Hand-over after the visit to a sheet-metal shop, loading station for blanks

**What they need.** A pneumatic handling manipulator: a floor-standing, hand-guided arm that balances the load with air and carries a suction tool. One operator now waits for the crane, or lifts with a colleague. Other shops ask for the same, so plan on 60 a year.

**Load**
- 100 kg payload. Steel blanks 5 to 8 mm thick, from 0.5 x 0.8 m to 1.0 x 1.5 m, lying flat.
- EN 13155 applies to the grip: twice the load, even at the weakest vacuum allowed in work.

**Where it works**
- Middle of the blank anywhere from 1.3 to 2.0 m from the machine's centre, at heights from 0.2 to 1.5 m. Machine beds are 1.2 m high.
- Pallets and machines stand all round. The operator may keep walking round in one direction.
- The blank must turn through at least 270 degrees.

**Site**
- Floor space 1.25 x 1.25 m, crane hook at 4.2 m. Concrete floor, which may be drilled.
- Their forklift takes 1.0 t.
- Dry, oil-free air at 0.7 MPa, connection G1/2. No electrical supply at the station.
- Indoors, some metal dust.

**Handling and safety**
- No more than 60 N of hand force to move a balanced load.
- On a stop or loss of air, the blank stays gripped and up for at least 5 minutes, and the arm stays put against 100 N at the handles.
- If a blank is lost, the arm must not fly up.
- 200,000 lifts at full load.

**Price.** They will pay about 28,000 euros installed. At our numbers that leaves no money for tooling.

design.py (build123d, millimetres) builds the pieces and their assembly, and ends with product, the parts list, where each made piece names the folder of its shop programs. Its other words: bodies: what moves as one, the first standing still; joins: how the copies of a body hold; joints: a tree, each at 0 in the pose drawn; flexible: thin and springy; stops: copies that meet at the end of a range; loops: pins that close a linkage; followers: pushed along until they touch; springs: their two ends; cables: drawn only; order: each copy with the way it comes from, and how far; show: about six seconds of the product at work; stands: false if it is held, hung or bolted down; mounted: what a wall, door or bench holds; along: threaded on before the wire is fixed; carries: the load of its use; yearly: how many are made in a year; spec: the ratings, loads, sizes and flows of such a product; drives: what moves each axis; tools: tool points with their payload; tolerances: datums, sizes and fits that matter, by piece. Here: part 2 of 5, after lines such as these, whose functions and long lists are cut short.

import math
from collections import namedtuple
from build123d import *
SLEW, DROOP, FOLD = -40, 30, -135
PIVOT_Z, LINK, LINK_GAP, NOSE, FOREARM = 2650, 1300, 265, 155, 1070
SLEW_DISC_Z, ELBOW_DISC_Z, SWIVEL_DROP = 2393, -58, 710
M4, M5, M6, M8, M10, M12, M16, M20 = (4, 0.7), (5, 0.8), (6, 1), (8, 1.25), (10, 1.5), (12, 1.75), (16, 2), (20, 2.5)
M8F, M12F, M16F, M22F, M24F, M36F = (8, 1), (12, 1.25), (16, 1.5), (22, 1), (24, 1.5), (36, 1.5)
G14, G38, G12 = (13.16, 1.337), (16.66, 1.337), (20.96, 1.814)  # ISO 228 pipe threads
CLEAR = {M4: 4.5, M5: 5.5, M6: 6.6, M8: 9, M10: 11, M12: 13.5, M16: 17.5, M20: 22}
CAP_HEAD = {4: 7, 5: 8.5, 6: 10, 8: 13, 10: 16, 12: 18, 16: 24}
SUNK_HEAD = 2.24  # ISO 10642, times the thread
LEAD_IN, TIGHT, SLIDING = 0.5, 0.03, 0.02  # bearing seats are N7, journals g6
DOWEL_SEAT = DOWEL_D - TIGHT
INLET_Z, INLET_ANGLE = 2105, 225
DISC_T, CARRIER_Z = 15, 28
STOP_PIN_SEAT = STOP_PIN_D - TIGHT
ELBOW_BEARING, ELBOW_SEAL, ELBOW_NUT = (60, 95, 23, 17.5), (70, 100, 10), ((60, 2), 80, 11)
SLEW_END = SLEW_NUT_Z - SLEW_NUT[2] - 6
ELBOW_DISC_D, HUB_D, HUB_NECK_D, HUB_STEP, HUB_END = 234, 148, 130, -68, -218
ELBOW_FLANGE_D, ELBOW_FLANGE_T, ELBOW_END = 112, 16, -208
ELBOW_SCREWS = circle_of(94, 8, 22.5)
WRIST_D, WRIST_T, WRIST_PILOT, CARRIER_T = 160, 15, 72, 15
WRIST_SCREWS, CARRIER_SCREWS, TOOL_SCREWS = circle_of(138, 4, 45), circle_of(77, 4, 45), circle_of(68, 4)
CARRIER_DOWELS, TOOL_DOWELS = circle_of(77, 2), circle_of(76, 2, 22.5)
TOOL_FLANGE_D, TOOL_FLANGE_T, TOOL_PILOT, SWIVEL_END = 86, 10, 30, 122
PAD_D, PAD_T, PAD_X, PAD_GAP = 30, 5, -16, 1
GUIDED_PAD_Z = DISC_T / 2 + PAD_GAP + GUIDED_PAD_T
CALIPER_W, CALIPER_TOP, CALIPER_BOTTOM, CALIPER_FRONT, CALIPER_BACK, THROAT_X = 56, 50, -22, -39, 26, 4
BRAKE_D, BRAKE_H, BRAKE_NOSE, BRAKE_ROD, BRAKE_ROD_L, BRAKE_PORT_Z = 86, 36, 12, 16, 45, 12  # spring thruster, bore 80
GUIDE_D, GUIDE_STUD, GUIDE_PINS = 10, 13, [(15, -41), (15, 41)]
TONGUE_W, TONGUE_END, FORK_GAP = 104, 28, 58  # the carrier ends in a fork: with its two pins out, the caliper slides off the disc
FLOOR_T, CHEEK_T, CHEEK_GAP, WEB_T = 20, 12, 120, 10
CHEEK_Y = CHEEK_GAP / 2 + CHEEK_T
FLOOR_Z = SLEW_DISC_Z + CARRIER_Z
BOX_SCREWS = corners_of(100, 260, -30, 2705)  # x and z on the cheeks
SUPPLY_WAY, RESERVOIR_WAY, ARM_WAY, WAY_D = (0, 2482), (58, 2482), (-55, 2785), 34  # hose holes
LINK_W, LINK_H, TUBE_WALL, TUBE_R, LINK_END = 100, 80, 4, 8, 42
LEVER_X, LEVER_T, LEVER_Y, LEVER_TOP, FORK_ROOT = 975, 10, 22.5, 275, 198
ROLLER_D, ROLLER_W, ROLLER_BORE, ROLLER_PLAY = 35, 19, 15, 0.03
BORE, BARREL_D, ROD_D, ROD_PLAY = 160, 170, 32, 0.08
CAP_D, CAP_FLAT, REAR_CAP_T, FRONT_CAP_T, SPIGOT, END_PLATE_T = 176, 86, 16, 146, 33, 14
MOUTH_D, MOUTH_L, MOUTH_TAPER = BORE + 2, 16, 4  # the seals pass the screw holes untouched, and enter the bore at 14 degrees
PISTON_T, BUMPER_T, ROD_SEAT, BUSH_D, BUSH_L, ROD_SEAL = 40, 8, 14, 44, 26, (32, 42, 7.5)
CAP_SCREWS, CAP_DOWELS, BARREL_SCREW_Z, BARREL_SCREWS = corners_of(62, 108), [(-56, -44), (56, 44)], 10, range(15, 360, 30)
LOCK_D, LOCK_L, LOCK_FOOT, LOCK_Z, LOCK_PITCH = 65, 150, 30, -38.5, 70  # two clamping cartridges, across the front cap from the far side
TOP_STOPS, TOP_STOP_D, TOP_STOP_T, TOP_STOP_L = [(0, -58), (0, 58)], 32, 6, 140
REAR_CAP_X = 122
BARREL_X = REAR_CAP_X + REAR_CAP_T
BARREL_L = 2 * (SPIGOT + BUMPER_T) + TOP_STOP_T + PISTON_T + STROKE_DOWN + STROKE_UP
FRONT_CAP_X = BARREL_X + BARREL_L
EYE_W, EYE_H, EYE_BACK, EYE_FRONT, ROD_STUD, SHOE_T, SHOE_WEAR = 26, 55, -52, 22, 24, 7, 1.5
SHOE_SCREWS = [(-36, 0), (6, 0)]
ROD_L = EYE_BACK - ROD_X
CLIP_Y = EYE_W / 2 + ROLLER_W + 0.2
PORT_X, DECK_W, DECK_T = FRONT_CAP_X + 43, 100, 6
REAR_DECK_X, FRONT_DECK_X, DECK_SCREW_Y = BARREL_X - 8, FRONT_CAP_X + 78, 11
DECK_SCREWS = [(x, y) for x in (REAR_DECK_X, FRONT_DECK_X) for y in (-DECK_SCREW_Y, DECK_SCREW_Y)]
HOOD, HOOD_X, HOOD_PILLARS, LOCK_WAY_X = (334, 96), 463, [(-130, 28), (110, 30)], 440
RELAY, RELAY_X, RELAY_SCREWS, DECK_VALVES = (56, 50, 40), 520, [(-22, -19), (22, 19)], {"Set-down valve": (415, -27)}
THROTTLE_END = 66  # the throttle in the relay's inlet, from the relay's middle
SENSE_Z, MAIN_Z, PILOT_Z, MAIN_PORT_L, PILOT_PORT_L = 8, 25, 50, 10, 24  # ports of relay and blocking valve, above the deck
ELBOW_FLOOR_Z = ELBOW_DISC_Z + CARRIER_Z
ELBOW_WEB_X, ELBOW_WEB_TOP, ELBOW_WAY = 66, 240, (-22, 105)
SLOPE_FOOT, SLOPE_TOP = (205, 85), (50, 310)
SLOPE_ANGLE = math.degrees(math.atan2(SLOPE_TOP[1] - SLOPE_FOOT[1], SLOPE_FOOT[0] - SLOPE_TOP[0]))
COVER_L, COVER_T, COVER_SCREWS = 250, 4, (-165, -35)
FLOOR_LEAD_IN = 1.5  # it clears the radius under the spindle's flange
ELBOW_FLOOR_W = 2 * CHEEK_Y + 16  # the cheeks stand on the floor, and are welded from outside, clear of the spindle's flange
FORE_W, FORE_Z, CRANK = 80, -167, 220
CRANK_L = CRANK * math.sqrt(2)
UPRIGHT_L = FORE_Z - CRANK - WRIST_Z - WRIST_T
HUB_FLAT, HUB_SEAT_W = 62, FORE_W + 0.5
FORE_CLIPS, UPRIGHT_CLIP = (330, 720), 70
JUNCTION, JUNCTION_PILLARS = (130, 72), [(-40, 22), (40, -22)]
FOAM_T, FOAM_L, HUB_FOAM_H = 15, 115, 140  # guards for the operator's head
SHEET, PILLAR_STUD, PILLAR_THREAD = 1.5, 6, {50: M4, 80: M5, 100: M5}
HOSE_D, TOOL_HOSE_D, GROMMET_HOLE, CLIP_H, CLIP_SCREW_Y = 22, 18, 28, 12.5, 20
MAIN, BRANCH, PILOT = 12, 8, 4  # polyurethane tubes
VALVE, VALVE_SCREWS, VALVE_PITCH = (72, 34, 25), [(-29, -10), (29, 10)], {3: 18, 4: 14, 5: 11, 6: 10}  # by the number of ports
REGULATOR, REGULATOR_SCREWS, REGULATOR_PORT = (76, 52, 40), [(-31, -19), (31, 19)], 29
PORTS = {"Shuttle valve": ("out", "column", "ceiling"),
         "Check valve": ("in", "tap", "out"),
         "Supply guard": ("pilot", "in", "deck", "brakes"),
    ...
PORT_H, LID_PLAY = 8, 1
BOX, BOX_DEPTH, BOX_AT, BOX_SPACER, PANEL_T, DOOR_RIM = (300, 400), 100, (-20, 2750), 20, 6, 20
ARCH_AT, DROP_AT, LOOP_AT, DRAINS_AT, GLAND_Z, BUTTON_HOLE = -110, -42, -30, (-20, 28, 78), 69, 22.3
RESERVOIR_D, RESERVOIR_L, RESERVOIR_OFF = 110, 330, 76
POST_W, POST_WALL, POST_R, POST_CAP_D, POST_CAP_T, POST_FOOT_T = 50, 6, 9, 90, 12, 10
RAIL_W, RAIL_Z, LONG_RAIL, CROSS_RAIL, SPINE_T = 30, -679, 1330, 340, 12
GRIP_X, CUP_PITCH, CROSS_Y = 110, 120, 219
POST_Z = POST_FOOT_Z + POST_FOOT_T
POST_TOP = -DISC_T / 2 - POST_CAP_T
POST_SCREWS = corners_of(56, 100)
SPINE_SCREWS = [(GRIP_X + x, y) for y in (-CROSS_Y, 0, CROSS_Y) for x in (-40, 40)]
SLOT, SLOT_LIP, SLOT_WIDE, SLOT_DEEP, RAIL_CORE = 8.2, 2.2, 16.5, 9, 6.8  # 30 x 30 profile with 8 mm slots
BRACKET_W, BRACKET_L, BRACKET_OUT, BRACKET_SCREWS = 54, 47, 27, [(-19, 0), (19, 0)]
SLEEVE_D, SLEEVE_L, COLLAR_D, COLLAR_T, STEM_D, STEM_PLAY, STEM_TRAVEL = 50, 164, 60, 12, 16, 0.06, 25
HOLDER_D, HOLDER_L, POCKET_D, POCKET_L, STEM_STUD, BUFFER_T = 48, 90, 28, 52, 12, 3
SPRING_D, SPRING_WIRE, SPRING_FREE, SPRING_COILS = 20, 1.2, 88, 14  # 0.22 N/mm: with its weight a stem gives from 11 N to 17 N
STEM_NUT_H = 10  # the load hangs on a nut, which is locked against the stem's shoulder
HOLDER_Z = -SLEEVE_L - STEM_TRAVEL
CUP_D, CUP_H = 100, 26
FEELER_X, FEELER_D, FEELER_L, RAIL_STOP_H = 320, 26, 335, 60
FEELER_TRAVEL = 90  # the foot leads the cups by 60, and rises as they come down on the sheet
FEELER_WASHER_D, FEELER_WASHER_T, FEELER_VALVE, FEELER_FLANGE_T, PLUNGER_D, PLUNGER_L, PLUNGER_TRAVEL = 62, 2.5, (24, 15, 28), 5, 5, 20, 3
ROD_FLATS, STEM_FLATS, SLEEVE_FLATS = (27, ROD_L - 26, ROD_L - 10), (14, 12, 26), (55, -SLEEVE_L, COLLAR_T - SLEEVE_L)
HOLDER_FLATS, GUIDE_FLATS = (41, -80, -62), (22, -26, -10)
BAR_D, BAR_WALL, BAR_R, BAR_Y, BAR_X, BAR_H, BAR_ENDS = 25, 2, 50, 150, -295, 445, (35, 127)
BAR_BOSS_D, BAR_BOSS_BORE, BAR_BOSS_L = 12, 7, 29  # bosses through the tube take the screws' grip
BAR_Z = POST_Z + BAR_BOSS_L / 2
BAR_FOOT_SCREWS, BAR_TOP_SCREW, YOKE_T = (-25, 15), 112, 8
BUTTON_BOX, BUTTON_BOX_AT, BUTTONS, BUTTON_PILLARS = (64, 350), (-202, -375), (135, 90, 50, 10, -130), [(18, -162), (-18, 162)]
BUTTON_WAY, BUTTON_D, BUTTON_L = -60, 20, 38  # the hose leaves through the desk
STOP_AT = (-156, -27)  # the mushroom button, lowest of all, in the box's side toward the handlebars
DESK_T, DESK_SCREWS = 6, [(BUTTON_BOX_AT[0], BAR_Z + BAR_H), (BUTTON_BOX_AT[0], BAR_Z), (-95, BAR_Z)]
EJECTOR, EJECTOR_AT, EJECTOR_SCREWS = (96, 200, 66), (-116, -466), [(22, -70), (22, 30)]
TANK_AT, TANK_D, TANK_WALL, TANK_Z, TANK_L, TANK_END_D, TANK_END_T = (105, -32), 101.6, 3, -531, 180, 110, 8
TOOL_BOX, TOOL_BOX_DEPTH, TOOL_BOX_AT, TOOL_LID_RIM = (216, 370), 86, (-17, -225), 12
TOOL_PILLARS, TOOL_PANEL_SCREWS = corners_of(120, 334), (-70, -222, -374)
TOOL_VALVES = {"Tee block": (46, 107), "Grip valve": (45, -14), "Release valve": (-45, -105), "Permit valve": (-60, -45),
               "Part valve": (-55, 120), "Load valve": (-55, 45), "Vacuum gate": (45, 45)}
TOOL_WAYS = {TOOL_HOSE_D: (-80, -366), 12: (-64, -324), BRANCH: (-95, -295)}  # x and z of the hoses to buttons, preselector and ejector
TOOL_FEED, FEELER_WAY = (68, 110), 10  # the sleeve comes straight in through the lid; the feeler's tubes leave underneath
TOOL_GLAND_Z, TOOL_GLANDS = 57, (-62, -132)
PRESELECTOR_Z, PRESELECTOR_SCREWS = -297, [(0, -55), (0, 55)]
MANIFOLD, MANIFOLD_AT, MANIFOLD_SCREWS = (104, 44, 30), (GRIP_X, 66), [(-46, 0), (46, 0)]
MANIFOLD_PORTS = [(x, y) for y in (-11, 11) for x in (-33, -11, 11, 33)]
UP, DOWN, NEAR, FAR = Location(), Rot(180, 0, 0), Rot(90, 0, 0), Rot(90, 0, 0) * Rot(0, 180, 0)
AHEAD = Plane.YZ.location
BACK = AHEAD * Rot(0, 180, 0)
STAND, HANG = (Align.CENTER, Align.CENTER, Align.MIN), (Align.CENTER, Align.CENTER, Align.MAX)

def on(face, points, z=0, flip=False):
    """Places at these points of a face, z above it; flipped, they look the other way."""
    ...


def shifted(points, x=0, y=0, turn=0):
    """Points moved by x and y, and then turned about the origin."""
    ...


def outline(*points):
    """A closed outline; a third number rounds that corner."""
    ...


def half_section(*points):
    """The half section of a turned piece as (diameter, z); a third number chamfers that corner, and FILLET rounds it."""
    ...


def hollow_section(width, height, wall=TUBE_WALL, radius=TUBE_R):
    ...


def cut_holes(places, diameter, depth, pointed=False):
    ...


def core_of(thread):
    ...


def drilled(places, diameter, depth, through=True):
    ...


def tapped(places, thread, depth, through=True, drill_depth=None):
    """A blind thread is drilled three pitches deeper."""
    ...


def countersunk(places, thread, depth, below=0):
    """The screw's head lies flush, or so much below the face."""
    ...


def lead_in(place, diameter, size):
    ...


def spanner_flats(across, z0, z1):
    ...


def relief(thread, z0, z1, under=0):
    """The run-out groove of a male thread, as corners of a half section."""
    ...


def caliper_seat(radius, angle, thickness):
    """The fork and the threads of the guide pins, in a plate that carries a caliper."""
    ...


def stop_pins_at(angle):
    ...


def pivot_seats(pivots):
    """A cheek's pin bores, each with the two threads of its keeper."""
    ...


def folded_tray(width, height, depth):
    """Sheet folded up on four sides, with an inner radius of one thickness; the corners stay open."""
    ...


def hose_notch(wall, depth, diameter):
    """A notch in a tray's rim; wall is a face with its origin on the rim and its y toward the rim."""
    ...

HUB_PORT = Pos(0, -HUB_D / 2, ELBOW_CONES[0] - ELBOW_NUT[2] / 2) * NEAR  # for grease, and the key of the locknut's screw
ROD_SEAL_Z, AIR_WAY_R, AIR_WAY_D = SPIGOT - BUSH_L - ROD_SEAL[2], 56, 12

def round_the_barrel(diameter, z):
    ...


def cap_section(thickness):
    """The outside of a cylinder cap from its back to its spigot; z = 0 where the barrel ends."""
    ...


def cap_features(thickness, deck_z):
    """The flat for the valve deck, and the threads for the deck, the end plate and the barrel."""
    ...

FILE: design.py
def make_rear_cap():
    with BuildPart() as part:
        revolve(half_section((core_of(G14), -REAR_CAP_T), *cap_section(REAR_CAP_T), (core_of(G14), SPIGOT)), Axis.Z)
        cap_features(REAR_CAP_T, REAR_DECK_X - BARREL_X)
        tapped([Pos(0, 0, -REAR_CAP_T) * DOWN], G14, 12)  # the breather
        tapped(on(UP, TOP_STOPS, SPIGOT), M12, SPIGOT + REAR_CAP_T)
    return part.part


LOCKS = [Pos(0, 0, LOCK_Z - z) * BACK for z in (0, LOCK_PITCH)]
LOCK_SEAT_D, LOCK_SEAT_L = LOCK_D + 0.1, CAP_D / 2 + LOCK_FOOT


def make_front_cap():
    lip, seal_d, seat, port_z = ROD_D + 1, ROD_SEAL[1], SPIGOT - BUSH_L, FRONT_CAP_X - PORT_X
    with BuildPart() as part:
        revolve(half_section((lip, -FRONT_CAP_T), *cap_section(FRONT_CAP_T), (BUSH_D, SPIGOT, LEAD_IN), (BUSH_D, seat), (seal_d, seat, 0.3),
                             (seal_d, ROD_SEAL_Z), (lip, ROD_SEAL_Z)), Axis.Z)
        cap_features(FRONT_CAP_T, FRONT_CAP_X - FRONT_DECK_X)
        tapped([Pos(0, CAP_FLAT, port_z) * FAR], G38, 12, through=False, drill_depth=CAP_FLAT - AIR_WAY_R + 6)  # the air passage to the rod side
        drilled([Pos(0, AIR_WAY_R, SPIGOT)], AIR_WAY_D, SPIGOT - port_z, through=False)
        cut_holes([lock * Pos(0, 0, CAP_D / 2) for lock in LOCKS], LOCK_SEAT_D, LOCK_SEAT_L)
    return part.part


def make_cylinder_barrel():
    mouth = [(MOUTH_D, 0, LEAD_IN), (MOUTH_D, MOUTH_L), (BORE, MOUTH_L + MOUTH_TAPER)]
    with BuildPart() as part:
        revolve(half_section((BARREL_D, 0, LEAD_IN), (BARREL_D, BARREL_L, LEAD_IN), *[(p[0], BARREL_L - p[1], *p[2:]) for p in mouth], *mouth[::-1]), Axis.Z)
        countersunk(round_the_barrel(BARREL_D, BARREL_SCREW_Z) + round_the_barrel(BARREL_D, BARREL_L - BARREL_SCREW_Z), M6, 6)
    return part.part


def make_rod_bush():
    with BuildPart() as part:
        revolve(half_section((BUSH_D + 0.05, 0, 0.8), (BUSH_D + 0.05, BUSH_L, LEAD_IN), (ROD_D, BUSH_L, LEAD_IN), (ROD_D, 0, LEAD_IN)), Axis.Z)
    return part.part


GUIDE_RING, PISTON_SEAL, PISTON_SCREW_SEAT = (BORE - 3.2, 5, 12), (BORE - 15, 25, 8), 17  # root diameter, z and width of the grooves


def make_piston():
    d = BORE - 1
    grooves = [p for root, z, width in (GUIDE_RING, PISTON_SEAL) for p in ((d, z), (root, z), (root, z + width), (d, z + width))]
    with BuildPart() as part:
        revolve(half_section((26, 0, LEAD_IN), (d, 0, 1), *grooves, (d, PISTON_T, 1), (ROD_D, PISTON_T, 1), (ROD_D, PISTON_T - ROD_SEAT), (CLEAR[M16], PISTON_T - ROD_SEAT),
                             (CLEAR[M16], PISTON_SCREW_SEAT), (26, PISTON_SCREW_SEAT)), Axis.Z)
    return part.part


ROD_RING = (27.2, 4, 4)  # root diameter, z and width of the groove for O-ring 26.5 x 3


def make_piston_rod():
    d = ROD_D - ROD_PLAY
    root, z, width = ROD_RING
    with BuildPart() as part:
        revolve(half_section((0, 0), (d, 0, 1), (d, z), (root, z), (root, z + width), (d, z + width), (d, ROD_L, 1.5), *relief(M16F, ROD_L + 3, ROD_L)[::-1],
                             (M16F[0], ROD_L + ROD_STUD, 1.2), (0, ROD_L + ROD_STUD)), Axis.Z)
        tapped([DOWN], M16, 26, through=False)
        spanner_flats(*ROD_FLATS)
    return part.part


def bumper_ring(bore, outside):
    with BuildPart() as part:
        with BuildSketch():
            Circle(outside / 2)
            Circle(bore / 2, mode=Mode.SUBTRACT)
        extrude(amount=BUMPER_T)
    return part.part


def make_bumper():
    return bumper_ring(BUSH_D + 2, 2 * AIR_WAY_R - AIR_WAY_D - 8)


def make_rear_bumper():
    middle = 2 * TOP_STOPS[1][1]
    return bumper_ring(middle - TOP_STOP_D - 4, middle + TOP_STOP_D + 4)


def make_rod_eye():
    with BuildPart() as part:
        with BuildSketch(Plane.YZ.offset(EYE_BACK)):
            Rectangle(EYE_W, EYE_H)
        extrude(amount=EYE_FRONT - EYE_BACK)
        drilled([Pos(0, -EYE_W / 2, 0) * NEAR], ROLLER_BORE, EYE_W)
        tapped([Pos(EYE_BACK, 0, 0) * BACK], M16F, ROD_STUD + 3, through=False)
        tapped(on(UP, SHOE_SCREWS, EYE_H / 2) + on(DOWN, SHOE_SCREWS, EYE_H / 2), M4, 9, through=False)
    return part.part


def make_guide_shoe():
    with BuildPart() as part:
        with BuildSketch(Plane.YZ.offset(EYE_BACK)):
            Rectangle(EYE_W, SHOE_T, align=(Align.CENTER, Align.MIN))
        extrude(amount=EYE_FRONT - EYE_BACK)
        countersunk(on(UP, SHOE_SCREWS, SHOE_T), M4, SHOE_T, SHOE_WEAR)
    return part.part


def make_roller_pin():
    d, a, b, end = ROLLER_BORE - ROLLER_PLAY, CLIP_Y, CLIP_Y + 1.35, CLIP_Y + 4.5
    with BuildPart() as part:
        revolve(half_section((0, -end), (d, -end, LEAD_IN), (d, -b), (12, -b), (12, -a), (d, -a), (d, a), (12, a), (12, b), (d, b), (d, end, LEAD_IN), (0, end)), Axis.Z)  # grooves for DIN 6799 12
    return part.part


def make_valve_deck():
    rear, front, y = HOOD_X - HOOD[0] / 2 - 2, HOOD_X + HOOD[0] / 2 + 2, DECK_W / 2
    near = [(REAR_CAP_X, -22, 3), (rear, -22, 5), (rear, -y, 3), (front, -y, 3), (front, -22, 5), (FRONT_DECK_X + 10, -22, 3)]
    with BuildPart() as part:
        extrude(outline(*near, *[(u, -v, radius) for u, v, radius in near[::-1]]), DECK_T)
        drilled(on(UP, DECK_SCREWS, DECK_T), CLEAR[M6], DECK_T)
        drilled([Pos(PORT_X, 0, DECK_T)], 30, DECK_T)
        tapped(on(UP, shifted(HOOD_PILLARS, HOOD_X), DECK_T), M5, DECK_T)
        tapped(on(UP, shifted(RELAY_SCREWS, RELAY_X) + shifted(VALVE_SCREWS, *DECK_VALVES["Set-down valve"]), DECK_T), M4, DECK_T)
    return part.part


def cover(size, pillar, pillars):
    """A tray that is screwed upside down on pillars."""
    folded_tray(*size, pillar + SHEET)
    drilled(on(UP, [(x, -y) for x, y in pillars], SHEET), CLEAR[PILLAR_THREAD[pillar]], SHEET)


def make_valve_hood():
    with BuildPart() as part:
        cover(HOOD, 80, HOOD_PILLARS)
        hose_notch(Pos(-HOOD[0] / 2, 0, 80 + SHEET) * BACK, 28, HOSE_D + 6)
        hose_notch(Pos(LOCK_WAY_X - HOOD_X, -HOOD[1] / 2, 80 + SHEET) * NEAR, SENSE_Z, PILOT + 4)
    return part.part


# ================================================================ elbow bracket and forearm
SLOPE = Pos(SLOPE_FOOT[0], 0, SLOPE_FOOT[1]) * Rot(0, SLOPE_ANGLE, 0)


def make_elbow_cheek():
    with BuildPart() as part:
        extrude(outline((-LINK_END, -LINK_END, 20), (LINK_END, -LINK_END, 10), (LINK_END + 12, ELBOW_FLOOR_Z), (ELBOW_WEB_X, ELBOW_FLOOR_Z),
                        (ELBOW_WEB_X, ELBOW_FLOOR_Z + FLOOR_T), (SLOPE_FOOT[0], ELBOW_FLOOR_Z + FLOOR_T), SLOPE_FOOT, (*SLOPE_TOP, 20), (-LINK_END, SLOPE_TOP[1], 30)), CHEEK_T)
        pivot_seats([(0, 0), (0, LINK_GAP)])
        tapped(on(Pos(0, 0, CHEEK_T / 2) * NEAR.inverse() * SLOPE, [(x, 0) for x in COVER_SCREWS]), M5, 10, through=False)
    return part.part


def make_elbow_floor():
    back, front, end, y = ELBOW_WEB_X - NOSE, ELBOW_FLANGE_D / 2 + 2, ELBOW_DISC_D / 2 + TONGUE_END, ELBOW_FLOOR_W / 2
    near = [(back, -y, 3), (front, -y, 10), (front + 28, -TONGUE_W / 2, 10), (end, -TONGUE_W / 2, 8)]
    with BuildPart() as part:
        extrude(outline(*near, *[(u, -v, radius) for u, v, radius in near[::-1]]), FLOOR_T)
        drilled([Pos(0, 0, FLOOR_T)], ELBOW_SEAL[0], FLOOR_T)
        lead_in(Pos(0, 0, FLOOR_T), ELBOW_SEAL[0], FLOOR_LEAD_IN)
        tapped(on(UP, ELBOW_SCREWS, FLOOR_T), M10, FLOOR_T)
        caliper_seat(ELBOW_DISC_D / 2, 0, FLOOR_T)
        drilled(on(UP, stop_pins_at(180), FLOOR_T), STOP_PIN_SEAT, FLOOR_T)
    return part.part


def make_elbow_web():
    foot = ELBOW_FLOOR_Z + FLOOR_T
    with BuildPart() as part:
        with Locations((0, foot, 0)):
            Box(CHEEK_GAP, ELBOW_WEB_TOP - foot, WEB_T, align=(Align.CENTER, Align.MIN, Align.MIN))
        drilled(on(UP, [ELBOW_WAY], WEB_T), 50, WEB_T)
    return part.part


COVER_HOLES = [(x, side * (CHEEK_Y - CHEEK_T / 2)) for x in COVER_SCREWS for side in (-1, 1)]


def make_elbow_cover():
    with BuildPart() as part:
        with BuildSketch():
            RectangleRounded(COVER_L, 2 * CHEEK_Y, 4, align=(Align.MAX, Align.CENTER))
        extrude(amount=COVER_T)
        drilled(on(UP, COVER_HOLES, COVER_T), CLEAR[M5], COVER_T)
    return part.part


MITRE = 22.5


def forearm_tube(start, end, mitres):
    """A square tube along x; mitred ends are longer on top."""
    extrude(Plane.YZ.offset(start - FORE_W * mitres[0]) * hollow_section(FORE_W, FORE_W), end - start + FORE_W * sum(mitres))
    for x, way, mitred in ((start, -1, mitres[0]), (end, 1, mitres[1])):
        if mitred:
            split(bisect_by=Plane((x, 0, 0), z_dir=(way * math.cos(math.radians(MITRE)), 0, -math.sin(math.radians(MITRE)))), keep=Keep.BOTTOM)


def make_forearm_beam():
    with BuildPart() as part:
        forearm_tube(HUB_FLAT, FOREARM - CRANK, (0, 1))
        tapped(on(UP, [(x, CLIP_SCREW_Y) for x in FORE_CLIPS], FORE_W / 2), M4, TUBE_WALL)
    return part.part


def make_forearm_crank():
    with BuildPart() as part:
        forearm_tube(0, CRANK_L, (1, 1))
        tapped(on(UP, shifted(JUNCTION_PILLARS, CRANK_L / 2), FORE_W / 2), M4, TUBE_WALL)
    return part.part


def make_forearm_upright():
    with BuildPart() as part:
        forearm_tube(0, UPRIGHT_L, (1, 0))
        tapped([Pos(UPRIGHT_CLIP, CLIP_SCREW_Y, FORE_W / 2)], M4, TUBE_WALL)
    return part.part


def make_wrist_flange():
    with BuildPart() as part:
        with BuildSketch():
            Circle(WRIST_D / 2)
            Circle(WRIST_PILOT / 2, mode=Mode.SUBTRACT)
        extrude(amount=WRIST_T)
        drilled(on(UP, WRIST_SCREWS, WRIST_T), CLEAR[M10], WRIST_T)
    return part.part


def make_junction_cover():
    with BuildPart() as part:
        cover(JUNCTION, 50, JUNCTION_PILLARS)
        for side, face in ((-1, BACK), (1, AHEAD)):
            hose_notch(Pos(side * JUNCTION[0] / 2, 0, 50 + SHEET) * face, CLIP_H, HOSE_D + 4)
    return part.part


# ================================================================ tool
def make_post_cap():
    with BuildPart() as part:
        with BuildSketch():
            Circle(POST_CAP_D / 2)
            Circle(TOOL_PILOT / 2, mode=Mode.SUBTRACT)
        extrude(amount=POST_CAP_T)
        tapped(on(UP, TOOL_SCREWS, POST_CAP_T), M8, POST_CAP_T)
        drilled(on(UP, TOOL_DOWELS, POST_CAP_T), DOWEL_SEAT, POST_CAP_T)
    return part.part


def make_tool_post():
    with BuildPart() as part:
        extrude(Plane.XY.offset(POST_Z) * hollow_section(POST_W, POST_W, POST_WALL, POST_R), POST_TOP - POST_Z)
        tapped(on(FAR, [(0, z) for z in TOOL_PANEL_SCREWS], POST_W / 2), M6, POST_WALL)
        tapped(on(NEAR, shifted(PRESELECTOR_SCREWS, 0, PRESELECTOR_Z), POST_W / 2), M5, POST_WALL)
    return part.part


BAR_FOOT_HOLES = [(x, y) for x in BAR_FOOT_SCREWS for y in (-BAR_Y, BAR_Y)]
BAR_TOP_HOLES = [(BAR_TOP_SCREW, y) for y in (-BAR_Y, BAR_Y)]


def make_post_foot():
    with BuildPart() as part:
        with BuildSketch():
            RectangleRounded(84, 2 * BAR_Y + 32, 10)
        extrude(amount=POST_FOOT_T)
        drilled(on(UP, POST_SCREWS, POST_FOOT_T), CLEAR[M8], POST_FOOT_T)
        tapped(on(UP, BAR_FOOT_HOLES, POST_FOOT_T), M6, POST_FOOT_T)
    return part.part


def make_handle_yoke():
    a, b, y = BAR_TOP_SCREW - 13, BAR_TOP_SCREW + 13, BAR_Y + 16
    with BuildPart() as part:
        extrude(outline((POST_W / 2, -17), (a, -17, 15), (a, -y, 5), (b, -y, 5), (b, y, 5), (a, y, 5), (a, 17, 15), (POST_W / 2, 17)), YOKE_T)
        tapped(on(UP, BAR_TOP_HOLES, YOKE_T), M6, YOKE_T)
    return part.part


def make_tank_tube():
    with BuildPart() as part:
        with BuildSketch():
            Circle(TANK_D / 2)
            Circle(TANK_D / 2 - TANK_WALL, mode=Mode.SUBTRACT)
        extrude(amount=TANK_L)
    return part.part


def make_tank_end():
    with BuildPart() as part:
        extrude(outline((POST_W / 2, -17), (TANK_AT[0], TANK_AT[1] - 20), (TANK_AT[0], 17), (POST_W / 2, 17)), TANK_END_T)
        with Locations(TANK_AT):
            Cylinder(TANK_END_D / 2, TANK_END_T, align=STAND)
        tapped(on(UP, [TANK_AT], TANK_END_T), G12, TANK_END_T)
    return part.part


def in_tool_box(x, z):
    return TOOL_BOX_AT[0] - x, z - TOOL_BOX_AT[1]


TOOL_MOUNTS = [in_tool_box(0, z) for z in TOOL_PANEL_SCREWS]
TOOL_FLOOR_WAYS = {d: in_tool_box(*at) for d, at in TOOL_WAYS.items()}
TOOL_SIDE_GLANDS = [Pos(-TOOL_BOX[0] / 2, z - TOOL_BOX_AT[1], TOOL_GLAND_Z) * BACK for z in TOOL_GLANDS]
FEELER_GLAND = Pos(FEELER_WAY, -TOOL_BOX[1] / 2, TOOL_GLAND_Z) * NEAR


def make_tool_box():
    with BuildPart() as part:
        folded_tray(*TOOL_BOX, TOOL_BOX_DEPTH)
        drilled(on(UP, TOOL_MOUNTS, SHEET), CLEAR[M6], SHEET)
        drilled([*on(UP, TOOL_FLOOR_WAYS.values(), SHEET), *TOOL_SIDE_GLANDS, FEELER_GLAND], GROMMET_HOLE, SHEET)
    return part.part


def make_tool_panel():
    with BuildPart() as part:
        with BuildSketch():
            RectangleRounded(TOOL_BOX[0] - 12, TOOL_BOX[1] - 12, 6)
        extrude(amount=PANEL_T)
        drilled(on(UP, TOOL_MOUNTS, PANEL_T), CLEAR[M6], PANEL_T)
        drilled(on(UP, TOOL_FLOOR_WAYS.values(), PANEL_T), GROMMET_HOLE + 4, PANEL_T)
        tapped(on(UP, TOOL_PILLARS, PANEL_T), M5, PANEL_T)
        tapped(on(UP, [p for at in TOOL_VALVES.values() for p in shifted(VALVE_SCREWS, *at)], PANEL_T), M4, PANEL_T)
    return part.part


def make_tool_lid():
    with BuildPart() as part:
        folded_tray(*[side + 2 * (SHEET + LID_PLAY) for side in TOOL_BOX], TOOL_LID_RIM)
        drilled(on(UP, TOOL_PILLARS, SHEET), CLEAR[M5], SHEET)
        drilled([Pos(TOOL_FEED[0], -TOOL_FEED[1], SHEET)], GROMMET_HOLE, SHEET)
    return part.part


BAR_BOSSES = [Pos(x, 0, BAR_Z) for x in BAR_FOOT_SCREWS] + [Pos(BAR_TOP_SCREW, 0, BAR_Z + BAR_H)] + on(NEAR, DESK_SCREWS)


def make_bar_boss():
    with BuildPart() as part:
        with BuildSketch():
            Circle(BAR_BOSS_D / 2)
            Circle(BAR_BOSS_BORE / 2, mode=Mode.SUBTRACT)
        extrude(amount=BAR_BOSS_L / 2, both=True)
    return part.part


def make_handlebar():
    with BuildPart() as part:
        with BuildLine(Plane.XZ) as path:
            FilletPolyline((BAR_ENDS[0], BAR_Z), (BAR_X, BAR_Z), (BAR_X, BAR_Z + BAR_H), (BAR_ENDS[1], BAR_Z + BAR_H), radius=BAR_R)
        with BuildSketch(Plane.YZ.offset(BAR_ENDS[0])):
            with Locations((0, BAR_Z)):
                Circle(BAR_D / 2)
                Circle(BAR_D / 2 - BAR_WALL, mode=Mode.SUBTRACT)
        sweep(path=path.wire())
        drilled([place * Pos(0, 0, BAR_D / 2) for place in BAR_BOSSES], BAR_BOSS_D, BAR_D)
    return part.part


DESK_WAY = BUTTON_BOX_AT[0], BUTTON_BOX_AT[1] + BUTTON_WAY


def make_handle_desk():
    left, right = BUTTON_BOX_AT[0] - BUTTON_BOX[0] / 2, BUTTON_BOX_AT[0] + BUTTON_BOX[0] / 2
    low, high, shelf, wide = BAR_Z - 12, BAR_Z + BAR_H + 12, EJECTOR_AT[1] + 50, EJECTOR_AT[0] + 40
    with BuildPart() as part:
        extrude(outline((left, low, 5), (wide, low, 5), (wide, shelf, 10), (right, shelf, 10), (right, high, 5), (left, high, 5)), DESK_T)
        tapped(on(UP, DESK_SCREWS, DESK_T), M6, DESK_T)
        tapped(on(UP, shifted(BUTTON_PILLARS, *BUTTON_BOX_AT), DESK_T), M4, DESK_T)
        tapped(on(UP, shifted(EJECTOR_SCREWS, *EJECTOR_AT), DESK_T), M5, DESK_T)
        drilled(on(UP, [DESK_WAY], DESK_T), GROMMET_HOLE, DESK_T)
    return part.part


STOP_PLACE = Pos(-BUTTON_BOX[0] / 2, *STOP_AT) * BACK


def make_button_box():
    with BuildPart() as part:
        cover(BUTTON_BOX, 50, BUTTON_PILLARS)
        drilled([*on(UP, [(0, -y) for y in BUTTONS], SHEET), DOWN * STOP_PLACE], BUTTON_HOLE, SHEET)  # IEC 60947-5-1 mounting holes
    return part.part


CENTRE_STEM = (GRIP_X, -RAIL_W / 2 - BRACKET_OUT)


def make_spine():
    left, right, end = GRIP_X - 58, GRIP_X + 58, CROSS_Y + RAIL_W / 2
    with BuildPart() as part:
        extrude(outline((-42, -68, 10), (left, -68, 20), (left, -end, 5), (right, -end, 5), (right, end, 5), (left, end, 5), (left, 68, 20), (-42, 68, 10)), SPINE_T)
        drilled(on(UP, SPINE_SCREWS, SPINE_T), CLEAR[M6], SPINE_T)
        drilled(on(UP, [CENTRE_STEM], SPINE_T), 32, SPINE_T)
        tapped(on(UP, POST_SCREWS, SPINE_T), M8, SPINE_T)
        tapped(on(UP, shifted(MANIFOLD_SCREWS, *MANIFOLD_AT), SPINE_T), M5, SPINE_T)
    return part.part

def rail_outline():
    """The corners of the 30 x 30 slotted profile."""
    half, lip = RAIL_W / 2, RAIL_W / 2 - SLOT_LIP
    slot = [(half - 1, half), (SLOT / 2, half), (SLOT / 2, lip), (SLOT_WIDE / 2, lip), (SLOT_WIDE / 2, lip - 2.4), (SLOT / 2 - 0.2, half - SLOT_DEEP)]
    side = slot + [(-x, y) for x, y in slot[::-1]]
    return [p for turn in (0, 90, 180, 270) for p in shifted(side, turn=turn)]


def rail(length):
    extrude(Plane.YZ * outline(*rail_outline()), length / 2, both=True)
    drilled([Pos(length / 2, 0, 0) * AHEAD], RAIL_CORE, length)


def make_long_rail():
    with BuildPart() as part:
        rail(LONG_RAIL)
        tapped([Pos(LONG_RAIL / 2, 0, 0) * AHEAD], M8, 18)
    return part.part


def make_cross_rail():
    with BuildPart() as part:
        rail(CROSS_RAIL)
    return part.part


def make_rail_stop():
    with BuildPart() as part:
        with BuildSketch():
            with Locations((0, RAIL_W / 2 + 5)):
                RectangleRounded(RAIL_W, RAIL_STOP_H, 4, align=(Align.CENTER, Align.MAX))
        extrude(amount=DESK_T)
        drilled([Pos(0, 0, DESK_T)], CLEAR[M8], DESK_T)
    return part.part


BRACKET_FACE = Pos(0, BRACKET_OUT - BRACKET_L, RAIL_W / 2) * NEAR


def make_stem_bracket():
    with BuildPart() as part:
        with Locations((0, BRACKET_OUT, 0)):
            Box(BRACKET_W, BRACKET_L, RAIL_W, align=(Align.CENTER, Align.MAX, Align.MIN))
        tapped([Pos(0, 0, RAIL_W)], M24F, RAIL_W)
        drilled(on(BRACKET_FACE, BRACKET_SCREWS), CLEAR[M6], BRACKET_L)
    return part.part


STEM_GUIDE = 90


def make_stem_sleeve():
    collar, guide = COLLAR_T - SLEEVE_L, STEM_GUIDE - SLEEVE_L
    with BuildPart() as part:
        revolve(half_section((STEM_D, -SLEEVE_L, LEAD_IN), (COLLAR_D, -SLEEVE_L, 1), (COLLAR_D, collar, 1), (SLEEVE_D, collar), (SLEEVE_D, 0, 1), *relief(M24F, 3, 0)[::-1],
                             (M24F[0], RAIL_W, 1.2), (STEM_D + 1, RAIL_W), (STEM_D + 1, guide), (STEM_D, guide - 0.3)), Axis.Z)
        spanner_flats(*SLEEVE_FLATS)
    return part.part


STEM_TOP, STEM_FOOT, STEM_BORE = RAIL_W + BUFFER_T, HOLDER_Z - POCKET_L, 6


def make_stem():
    d, top, foot = STEM_D - STEM_PLAY, STEM_TOP + STEM_NUT_H + STEM_STUD, STEM_FOOT - STEM_STUD
    with BuildPart() as part:
        revolve(half_section((STEM_BORE, foot), (G14[0], foot, 1), *relief(G14, STEM_FOOT - 2.5, STEM_FOOT), (d, STEM_FOOT, 0.3), (d, STEM_TOP, 0.3),
                             *relief(G14, STEM_TOP + 2.5, STEM_TOP)[::-1], (G14[0], top, 1), (STEM_BORE, top)), Axis.Z)
        spanner_flats(*STEM_FLATS)
    return part.part


def make_cup_holder():
    with BuildPart() as part:
        revolve(half_section((G14[0], -HOLDER_L), (HOLDER_D, -HOLDER_L, 6), (HOLDER_D, 0, 2), (POCKET_D, 0, LEAD_IN), (POCKET_D, -POCKET_L), (G14[0], -POCKET_L)), Axis.Z)
        spanner_flats(*HOLDER_FLATS)
    return part.part


def make_stem_spring():
    with BuildPart() as part:
        with BuildSketch():
            Circle(SPRING_D / 2)
            Circle(SPRING_D / 2 - SPRING_WIRE, mode=Mode.SUBTRACT)
        extrude(amount=POCKET_L + STEM_TRAVEL)
    return part.part


def make_stem_buffer():
    with BuildPart() as part:
        with BuildSketch():
            Circle(13)
            Circle(STEM_D / 2 + 0.25, mode=Mode.SUBTRACT)
        extrude(amount=BUFFER_T)
    return part.part


def make_feeler_guide():
    end = FEELER_TRAVEL - FEELER_L
    guide = end + STEM_GUIDE
    with BuildPart() as part:
        revolve(half_section((STEM_D, end, LEAD_IN), (FEELER_D, end, 1), (FEELER_D, 0), *relief(M24F, 3, 0)[::-1], (M24F[0], RAIL_W, 1.2),
                             (STEM_D + 1, RAIL_W), (STEM_D + 1, guide), (STEM_D, guide - 0.3)), Axis.Z)
        spanner_flats(*GUIDE_FLATS)
    return part.part


def make_feeler_rod():
    d = STEM_D - STEM_PLAY
    with BuildPart() as part:
        revolve(half_section((0, -FEELER_L), (d, -FEELER_L, LEAD_IN), (d, STEM_TOP, LEAD_IN), (0, STEM_TOP)), Axis.Z)
        tapped([Pos(0, 0, -FEELER_L) * DOWN, Pos(0, 0, STEM_TOP)], M10, 26, through=False)
        spanner_flats(*STEM_FLATS)
    return part.part


def make_feeler_washer():
    with BuildPart() as part:
        with BuildSketch():
            Circle(FEELER_WASHER_D / 2)
        extrude(amount=FEELER_WASHER_T)
        drilled([Pos(0, 0, FEELER_WASHER_T)], CLEAR[M10], FEELER_WASHER_T)
    return part.part


# ================================================================ bought parts
def turned(*points):
    with BuildPart() as part:
        revolve(half_section(*points), Axis.Z)
    return part.part


def hexagon(across, z0, z1, mode=Mode.ADD):
    with BuildSketch(Plane.XY.offset(z0)) as sketch:
        RegularPolygon(across / 2, 6, major_radius=False)
    extrude(sketch.sketch, z1 - z0, mode=mode)


def make_cap_screw(d, length):
    with BuildPart() as part:
        revolve(half_section((0, -length), (d, -length, 0.5), (d, 0), (CAP_HEAD[d], 0), (CAP_HEAD[d], d, d / 10), (0, d)), Axis.Z)
        hexagon(round(0.8 * d), 0.45 * d, d, Mode.SUBTRACT)
    return part.part


def make_sunk_screw(d, length):
    head = SUNK_HEAD * d
    with BuildPart() as part:
        revolve(half_section((0, -length), (d, -length, 0.5), (d, (d - head) / 2), (head, 0), (0, 0)), Axis.Z)
        hexagon(0.6 * d, -0.44 * d, 0, Mode.SUBTRACT)
    return part.part


def make_button_screw(d, length):
    with BuildPart() as part:
        revolve(half_section((0, -length), (d, -length, 0.5), (d, 0), (1.9 * d, 0), (1.9 * d, 0.4), (1.5 * d, 0.38 * d), (0.8 * d, 0.55 * d), (0, 0.55 * d)), Axis.Z)
        hexagon(0.6 * d, 0.22 * d, d, Mode.SUBTRACT)
    return part.part


def make_set_screw():
    with BuildPart() as part:
        revolve(half_section((0, -10), (M8[0], -10, 1), (M8[0], 0, 0.6), (0, 0)), Axis.Z)
        hexagon(4, -5, 0, Mode.SUBTRACT)
    return part.part


def make_bolt(d, length, head):
    with BuildPart() as part:
        revolve(half_section((0, -length), (d, -length, 0.6), (d, 0), (0, 0)), Axis.Z)
        hexagon(1.5 * d, 0, head)
    return part.part


def make_nut(d, across, height):
    with BuildPart() as part:
        hexagon(across, 0, height)
        drilled([Pos(0, 0, height)], d, height)
    return part.part


def make_dowel(d, length):
    return turned((0, 0), (d, 0, d / 12), (d, length, d / 12), (0, length))


def make_top_stop():
    with BuildPart() as part:
        revolve(half_section((0, -TOP_STOP_L), (M12[0], -TOP_STOP_L, 0.6), (M12[0], 0), (TOP_STOP_D, 0), (TOP_STOP_D, TOP_STOP_T, 1), (0, TOP_STOP_T)), Axis.Z)
        hexagon(6, -TOP_STOP_L, 6 - TOP_STOP_L, Mode.SUBTRACT)
    return part.part


def make_nipple():
    with BuildPart() as part:
        revolve(half_section((0, -5.5), (M8F[0], -5.5, 0.6), (M8F[0], 0), (5, 0), (5, 6), (6.5, 7), (6.5, 10, 1.5), (0, 10)), Axis.Z)
        hexagon(9, 0, 3)
    return part.part


def make_ring(bore, outside, width, edge=0):
    corners = ((bore, 0), (outside, 0), (outside, width), (bore, width))
    return turned(*[(*p, edge) if edge else p for p in corners])


def make_o_ring(bore, cord):
    with BuildPart() as part:
        Torus((bore + cord) / 2, cord / 2)
    return part.part


def raceway(bearing):
    bore, outside, _, _ = bearing
    return bore + 0.82 * (outside - bore), bore + 0.58 * (outside - bore)


def make_cone(bearing):
    """The inner ring of a taper roller bearing with its rollers; z = 0 is its back face."""
    bore, _, width, cup = bearing
    big, small = raceway(bearing)
    return turned((bore, 0, 1.5), (small, 0), (big - 0.1, width - cup), (small - 0.1, width), (bore, width, LEAD_IN))


def make_cup_ring(bearing):
    _, outside, width, cup = bearing
    big, small = raceway(bearing)
    return turned((big, width - cup), (outside, width - cup, LEAD_IN), (outside, width, 1), (small, width))


def make_lip_seal(seal):
    shaft, outside, width = seal
    return turned((shaft + 3, 0), (outside + 0.25, 0, 0.6), (outside + 0.25, width, 0.6), (outside - 3, width), (outside - 3, 1.5), (shaft + 5, 1.5), (shaft + 3, width - 1), (shaft - 0.4, width - 2))


def make_locknut(nut):
    (bore, _), outside, width = nut
    with BuildPart() as part:
        revolve(half_section((bore, 0), (outside, 0, 2), (outside, width, LEAD_IN), (bore, width)), Axis.Z)
        with PolarLocations(outside / 2, 4):
            Box(6, 7, width, align=STAND, mode=Mode.SUBTRACT)
    return part.part


def make_hub_cap():
    outside = ELBOW_BEARING[1] + 0.3
    return turned((0, 0), (outside, 0), (outside, 10, 0.6), (outside - 4, 10), (outside - 4, 2), (0, 2))


def make_hub_pad():
    """A foam cup round the hub, open toward the beam; z = 0 is the hub's underside."""
    with BuildPart() as part:
        with Locations((0, 0, -FOAM_T)):
            Cylinder(HUB_D / 2 + FOAM_T, HUB_FOAM_H + FOAM_T, align=STAND)
        Cylinder(HUB_D / 2 + 0.5, HUB_FOAM_H, align=STAND, mode=Mode.SUBTRACT)
        Box(HUB_D, FORE_W + 30, HUB_FOAM_H, align=(Align.MIN, Align.CENTER, Align.MIN), mode=Mode.SUBTRACT)
        cut_holes([Pos(0, 0, -HUB_END) * HUB_PORT * Pos(0, 0, FOAM_T)], 16, FOAM_T + 1)  # the hub's plug stays within reach
    return part.part


def make_forearm_pad():
    """A foam channel under a forearm tube, along x."""
    inside, outside, under = FORE_W / 2 + 0.5, FORE_W / 2 + FOAM_T, -FORE_W / 2
    with BuildPart() as part:
        extrude(Plane.YZ * outline((-outside, -outside, 10), (outside, -outside, 10), (outside, 0), (inside, 0), (inside, under), (-inside, under), (-inside, 0), (-outside, 0)), FOAM_L)
    return part.part


def make_guide_pin():
    length, d = CARRIER_Z - CALIPER_BOTTOM, GUIDE_D - 0.04
    with BuildPart() as part:
        revolve(half_section((0, -length - GUIDE_STUD), (8, -length - GUIDE_STUD, 0.6), (8, -length), (d, -length), (d, 0), (16, 0), (16, 7, 0.6), (0, 7)), Axis.Z)
        hexagon(5, 3, 7, Mode.SUBTRACT)
    return part.part


def make_brake_cylinder():
    rod_top = GUIDED_PAD_Z + BRAKE_ROD_L - CALIPER_TOP
    with BuildPart() as part:
        revolve(half_section((BRAKE_ROD + 0.1, -BRAKE_NOSE), (M36F[0], -BRAKE_NOSE, 1), (M36F[0], 0), (BRAKE_D, 0, 1), (BRAKE_D, BRAKE_H, 5),
                             (0, BRAKE_H), (0, rod_top), (BRAKE_ROD + 0.1, rod_top)), Axis.Z)
        hexagon(24, BRAKE_H, BRAKE_H + 6)
        drilled([Pos(0, 0, BRAKE_PORT_Z) * face * Pos(0, 0, BRAKE_D / 2) for face in (NEAR, FAR)], 10, 10)
    return part.part


def make_brake_rod():
    return turned((M8[0], 0), (BRAKE_ROD, 0), (BRAKE_ROD, BRAKE_ROD_L), (0, BRAKE_ROD_L), (0, 12), (M8[0], 12))


def make_brake_pad(thickness):
    return turned((0, -8), (M8[0], -8, 0.6), (M8[0], 0), (PAD_D, 0), (PAD_D, thickness, LEAD_IN), (0, thickness))


def make_rod_lock():
    """z = 0 on the rod."""
    with BuildPart() as part:
        revolve(half_section((0, -LOCK_FOOT), (LOCK_D, -LOCK_FOOT, 2), (LOCK_D, LOCK_L - LOCK_FOOT, 2), (0, LOCK_L - LOCK_FOOT)), Axis.Z)
        drilled([Pos(0, LOCK_D / 2, 0) * FAR], ROD_D + 0.1, LOCK_D)
    return part.part


def make_e_clip():
    with BuildPart() as part:
        with BuildSketch():
            Circle(11.5)
            Circle(6, mode=Mode.SUBTRACT)
            Rectangle(12, 10.2, align=(Align.MIN, Align.CENTER), mode=Mode.SUBTRACT)
        extrude(amount=1.3)
    return part.part


def port_bosses(diameter, length, *places):
    with Locations(*places):
        Cylinder(diameter / 2, length, align=STAND)


def make_blocking_valve():
    """z = 0 is the face that it seals on; its ports look toward -x."""
    inlet = Pos(0, 0, DECK_T + MAIN_Z) * BACK
    with BuildPart() as part:
        revolve(half_section((0, -9), (G38[0], -9, 0.8), (G38[0], 0), (22, 0), (22, 3), (28, 3), (28, 62, 2), (0, 62)), Axis.Z)
        hexagon(19, 62, 70)
        port_bosses(18, PILOT_PORT_L + 6, inlet)
        port_bosses(8, PILOT_PORT_L, *[Pos(0, 0, DECK_T + z) * BACK for z in (SENSE_Z, PILOT_Z)])
        drilled([Pos(0, 0, -9) * DOWN], 11, DECK_T + MAIN_Z + 16)
        drilled([inlet * Pos(0, 0, PILOT_PORT_L + 6)], MAIN, PILOT_PORT_L + 4)
    return part.part


def make_relay():
    with BuildPart() as part:
        Box(*RELAY, align=STAND)
        Cylinder(18, PILOT_Z + 10, align=STAND)
        port_bosses(18, RELAY[0] / 2 + MAIN_PORT_L, Pos(0, 0, MAIN_Z) * AHEAD)
        port_bosses(18, THROTTLE_END, Pos(0, 0, MAIN_Z) * BACK)  # the inlet with its throttle
        port_bosses(8, 18, Pos(14 - THROTTLE_END, 0, MAIN_Z) * FAR)  # the throttle's setting screw
        port_bosses(8, PILOT_PORT_L, Pos(0, 0, PILOT_Z) * BACK)
        port_bosses(20, RELAY[1] / 2 + 18, Pos(0, 0, MAIN_Z) * FAR)  # the throttled silencer
        drilled(on(UP, RELAY_SCREWS, RELAY[2]), CLEAR[M4], RELAY[2])
    return part.part


PLUNGER = Pos(0, BRACKET_OUT - BRACKET_L - FEELER_VALVE[1] / 2, STEM_TOP - PLUNGER_L)


def make_feeler_valve():
    """Its flange lies under the two screws of the feeler's bracket."""
    behind = (Align.CENTER, Align.MAX, Align.MIN)
    with BuildPart() as part:
        with Locations((0, BRACKET_OUT - BRACKET_L, 0)):
            Box(BRACKET_W, FEELER_FLANGE_T, FEELER_VALVE[2], align=behind)
            Box(*FEELER_VALVE, align=behind)
        drilled(on(BRACKET_FACE, BRACKET_SCREWS, FEELER_FLANGE_T), CLEAR[M6], FEELER_FLANGE_T)
        drilled([PLUNGER * Pos(0, 0, PLUNGER_L)], PLUNGER_D + 0.1, PLUNGER_L + 1)
    return part.part


INLET_TAIL = 25


def make_air_inlet():
    with BuildPart() as part:
        revolve(half_section((12, -INLET_TAIL), (18, -INLET_TAIL, 1), (18, -9), (G12[0], -9, 0.8), (G12[0], 0), (22, 0), (22, 26, 1), (12, 26)), Axis.Z)
        hexagon(24, 0, 8)
        drilled([Pos(0, 0, 8)], 12, 8)
    return part.part


def make_spindle_elbow():
    with BuildPart() as part:
        revolve(half_section((0, -12), (G12[0], -12, 0.8), (G12[0], 0), (26, 0), (26, 68, 3), (0, 68)), Axis.Z)
        with Locations(Pos(0, 0, SUPPLY_WAY[1] - FLOOR_Z - 6) * NEAR):
            Cylinder(12, 26, align=STAND)
            Cylinder(6, 26, align=STAND, mode=Mode.SUBTRACT)
        drilled([Pos(0, 0, -12) * DOWN], 12, 72)
    return part.part


def make_union_rotor():
    return turned((10, -12), (G12[0], -12, 0.8), (G12[0], 0), (27, 0), (27, 8), (18, 8), (18, 12), (28, 12), (28, 19), (18, 19), (18, 22), (10, 22))


UNION_PORT = (32, SLEW_DISC_Z + SLEW_END - INLET_Z)  # radius and z of its side inlet


def make_union_body():
    inlet = Pos(0, 0, UNION_PORT[1]) * AHEAD
    with BuildPart() as part:
        revolve(half_section((0, 46), (0, 37), (18.1, 37), (18.1, 19.1), (28.1, 19.1), (28.1, 11.9), (18.1, 11.9), (18.1, 8.2), (40, 8.2, 1), (40, 46, 3)), Axis.Z)
        port_bosses(20, UNION_PORT[0] - 16, inlet * Pos(0, 0, 16))
        drilled([inlet * Pos(0, 0, UNION_PORT[0])], MAIN, UNION_PORT[0])
    return part.part


def make_silencer():
    with BuildPart() as part:
        revolve(half_section((7, -8), (G14[0], -8, 0.8), (G14[0], 0), (14, 0), (11, 20), (0, 20), (0, 17), (7, 17)), Axis.Z)
    return part.part


def valve_ports(count):
    return [VALVE_PITCH[count] * (k - (count - 1) / 2) for k in range(count)]


def make_valve(name):
    count = len(PORTS[name])
    with BuildPart() as part:
        Box(*VALVE, align=STAND)
        with Locations(*[(x, 0, VALVE[2]) for x in valve_ports(count)]):
            Cylinder(VALVE_PITCH[count] / 2 - 1, PORT_H, align=STAND)
        drilled(on(UP, VALVE_SCREWS, VALVE[2]), CLEAR[M4], VALVE[2])
    return part.part


def make_regulator(height, bowl=0):
    with BuildPart() as part:
        Box(*REGULATOR, align=STAND)
        revolve(half_section((0, 1), (40, 1), (40, 62), (32, 66), (32, height, 3), (0, height)), Axis.Z)
        with Locations(*[(x, 0, REGULATOR[2]) for x in (-REGULATOR_PORT, REGULATOR_PORT)]):
            Cylinder(8 if bowl else 6, PORT_H, align=STAND)
        if bowl:
            with Locations(Pos(0, 0, REGULATOR[2] / 2) * NEAR):
                Cylinder(17, bowl, align=STAND)
        drilled(on(UP, REGULATOR_SCREWS, REGULATOR[2]), CLEAR[M4], REGULATOR[2])
    return part.part


def make_pillar(length):
    d = PILLAR_THREAD[length][0]
    with BuildPart() as part:
        hexagon(d + 3, 0, length)
        Cylinder(d / 2, PILLAR_STUD, align=HANG)
        drilled([Pos(0, 0, length)], d, 12)
    return part.part


def grommet_section(bore, height, wall=SHEET):
    lip = GROMMET_HOLE + 2
    return half_section((bore, -wall - 2), (lip, -wall - 2, 0.8), (lip, -wall), (GROMMET_HOLE, -wall), (GROMMET_HOLE, 0), (lip + 6, 0), (bore + 6, height), (bore, height))


def make_grommet(bore, wall=SHEET):
    with BuildPart() as part:
        revolve(grommet_section(bore, 14, wall), Axis.Z)
    return part.part


def make_blind_grommet():
    lip = GROMMET_HOLE + 2
    return turned((GROMMET_HOLE - 6, -SHEET - 2), (lip, -SHEET - 2, 0.8), (lip, -SHEET), (GROMMET_HOLE, -SHEET), (GROMMET_HOLE, 0), (lip + 4, 0), (lip + 4, 2, 1), (0, 2), (0, 0), (GROMMET_HOLE - 6, 0))


def make_hose_clip():
    with BuildPart() as part:
        with BuildSketch(Plane.YZ):
            with Locations((0, CLIP_H)):
                Circle(CLIP_H)
            Rectangle(CLIP_SCREW_Y + 7, 2, align=(Align.MIN, Align.MIN))
            with Locations((0, CLIP_H)):
                Circle(HOSE_D / 2 + 0.2, mode=Mode.SUBTRACT)
        extrude(amount=7, both=True)
        drilled([Pos(0, CLIP_SCREW_Y, 2)], CLEAR[M4], 2)
    return part.part


RESERVOIR_HOLES = shifted(BOX_SCREWS, -sum(x for x, _ in BOX_SCREWS) / 4, -sum(z for _, z in BOX_SCREWS) / 4)


def make_reservoir():
    half, r = RESERVOIR_L / 2, RESERVOIR_D / 2
    with BuildPart() as part:
        shell = outline((0, -half), (r, -half, 30), (r, half, 30), (0, half), (0, half - 2), (r - 2, half - 2, 28), (r - 2, 2 - half, 28), (0, 2 - half))
        revolve(Pos(0, 0, RESERVOIR_OFF) * shell, Axis((0, 0, RESERVOIR_OFF), (0, 1, 0)))
        with Locations(*[(0, y, 0) for _, y in RESERVOIR_HOLES[:2]]):
            Box(124, 24, 4, align=STAND)
            Box(30, 6, RESERVOIR_OFF - r + 1, align=STAND)
        with Locations(Pos(0, 2 - half, RESERVOIR_OFF) * NEAR):
            Cylinder(11, 16, align=STAND)
            Cylinder(5, 16, align=STAND, mode=Mode.SUBTRACT)
        drilled(on(UP, RESERVOIR_HOLES, 4), CLEAR[M8], 4)
    return part.part


def make_button():
    return turned((0, -BUTTON_L), (BUTTON_D, -BUTTON_L), (BUTTON_D, -12), (M22F[0], -12), (M22F[0], 0), (29, 0), (29, 8, 1), (22, 8), (22, 11, 1), (0, 11))


def make_stop_button():
    return turned((0, -BUTTON_L), (BUTTON_D, -BUTTON_L), (BUTTON_D, -12), (M22F[0], -12), (M22F[0], 0), (29, 0), (29, 6), (20, 6), (20, 12), (40, 12, 1), (40, 22, 5), (0, 22))


def make_drop_coupling():
    return turned((12.5, -12), (M22F[0], -12), (M22F[0], 0), (27, 0), (27, 8), (18, 10), (18, 60), (22, 60), (22, 110), (16, 130), (12.5, 130))


def make_ejector():
    w, h, deep = EJECTOR
    with BuildPart() as part:
        extrude(outline((-w / 2, -h / 2, 10), (w / 2, -h / 2, 25), (w / 2, h / 8, 60), (w / 8, h / 2, 20), (-w / 2, h / 2, 25)), deep)
        fillet(part.faces().sort_by(Axis.Z)[-1].edges(), 8)
        with BuildSketch(Plane.XY.offset(BAR_D + 4)):
            with Locations((-40, -h / 2 - 26)):
                RectangleRounded(72, 68, 12)
        extrude(amount=42)
        drilled(on(UP, EJECTOR_SCREWS, deep), CLEAR[M5], deep)
        drilled(on(UP, EJECTOR_SCREWS, deep), 10, deep - 35)
    return part.part


def make_preselector():
    with BuildPart() as part:
        Box(40, 130, 15, align=STAND)
        Box(40, 84, 42, align=STAND)
        with Locations((0, 18, 42)):
            Cylinder(17, 16, align=STAND)
        drilled(on(UP, PRESELECTOR_SCREWS, 15), CLEAR[M5], 15)
    return part.part


def make_vacuum_valve():
    with BuildPart() as part:
        revolve(half_section((0, -8), (G12[0], -8, 0.8), (G12[0], 0), (28, 0), (28, 14), (38, 14), (38, 46), (24, 52), (24, 96, 2), (0, 96)), Axis.Z)
        with Locations(Pos(0, 0, 30) * AHEAD):
            Cylinder(11, 30, align=STAND)
        with Locations(Pos(0, -8, 72) * NEAR):
            Cylinder(20, 22, align=STAND)
        drilled([Pos(0, 0, -8) * DOWN], 12, 50)
    return part.part


FILTER_PORT = 17


def make_vacuum_filter():
    with BuildPart() as part:
        revolve(half_section((12, -8), (G12[0], -8, 0.8), (G12[0], 0), (56, 0, 3), (56, 30), (48, 34), (48, 52, 6), (0, 52), (0, 48), (42, 48), (42, 6), (12, 6)), Axis.Z)
        with Locations(Pos(0, -26, FILTER_PORT) * NEAR):
            Cylinder(7, 10, align=STAND)
        drilled([Pos(0, -36, FILTER_PORT) * NEAR], 6, 20)
    return part.part


def make_manifold():
    with BuildPart() as part:
        Box(*MANIFOLD, align=STAND)
        with Locations(*[(x, y, MANIFOLD[2]) for x, y in MANIFOLD_PORTS]):
            Cylinder(7.5, PORT_H, align=STAND)
        drilled(on(UP, MANIFOLD_SCREWS, MANIFOLD[2]), CLEAR[M5], MANIFOLD[2])
    return part.part


def make_slot_nut():
    """z = 0 bears under the slot's lips."""
    with BuildPart() as part:
        extrude(Plane.YZ * outline((-3.8, 1.5), (-3.8, 0), (-7.8, 0), (-7.8, -2), (-5.3, -4.5), (5.3, -4.5), (7.8, -2), (7.8, 0), (3.8, 0), (3.8, 1.5)), 8, both=True)
        drilled([Pos(0, 0, 1.5)], M6[0], 6)
    return part.part


def make_rail_cap():
    with BuildPart() as part:
        with BuildSketch():
            RectangleRounded(RAIL_W, RAIL_W, 2)
        extrude(amount=3)
        Cylinder(RAIL_CORE / 2 + 0.02, 10, align=HANG)
    return part.part


def make_bar_plug():
    bore = BAR_D - 2 * BAR_WALL + 0.04
    return turned((0, -7), (bore, -7, LEAD_IN), (bore, 0), (BAR_D, 0), (BAR_D, 4, 2), (0, 4))


def make_stem_elbow():
    with BuildPart() as part:
        hexagon(22, 0, 14)
        Cylinder(8, 30, align=STAND)
        with Locations(Pos(0, 0, 22) * AHEAD):
            Cylinder(7, 22, align=STAND)
            Cylinder(3, 22, align=STAND, mode=Mode.SUBTRACT)
        drilled([DOWN], G14[0], 14)
        drilled([DOWN], STEM_BORE, 25)
    return part.part


def make_cup_fitting():
    return turned((7, 10), (G14[0], 10, 0.8), (G14[0], 0), (26, 0), (26, -8), (66, -8), (66, -11), (7, -11))


def make_suction_cup():
    return turned((26, -8), (26, -6), (70, -7), (84, -13), (CUP_D, 2 - CUP_H), (CUP_D, -CUP_H), (CUP_D - 4, -CUP_H), (76, -18), (7, -17), (7, -11), (66, -11), (66, -8))


def make_feeler_foot():
    return turned((0, 18), (M10[0], 18, 0.6), (M10[0], 0), (20, 0), (20, -12), (60, -22), (60, -30, 1), (0, -30))


BASE, SLEW_DISC, HEAD = Location(), Pos(0, 0, SLEW_DISC_Z), Rot(0, 0, SLEW)
LOWER = HEAD * Pos(0, 0, PIVOT_Z) * Rot(0, DROOP, 0)
UPPER = HEAD * Pos(0, 0, PIVOT_Z + LINK_GAP) * Rot(0, DROOP, 0)
ROD_OUT = LINK_GAP * math.sin(math.radians(DROOP))
ROD = UPPER * Pos(LEVER_X + ROD_OUT, 0, 0)
ELBOW = LOWER * Pos(LINK, 0, 0) * Rot(0, -DROOP, 0)
ELBOW_DISC = ELBOW * Pos(NOSE, 0, ELBOW_DISC_Z)
FORE = ELBOW_DISC * Rot(0, 0, FOLD)
BEAM = FORE * Pos(0, 0, FORE_Z)
SLANT = BEAM * Pos(FOREARM - CRANK, 0, 0) * Rot(0, 2 * MITRE, 0)
UPRIGHT = SLANT * Pos(CRANK_L, 0, 0) * Rot(0, 2 * MITRE, 0)
WRIST = FORE * Pos(FOREARM, 0, -SWIVEL_DROP)
TOOL = WRIST * Rot(0, 0, -SLEW - FOLD)

SPINDLE = SLEW_DISC * HEAD
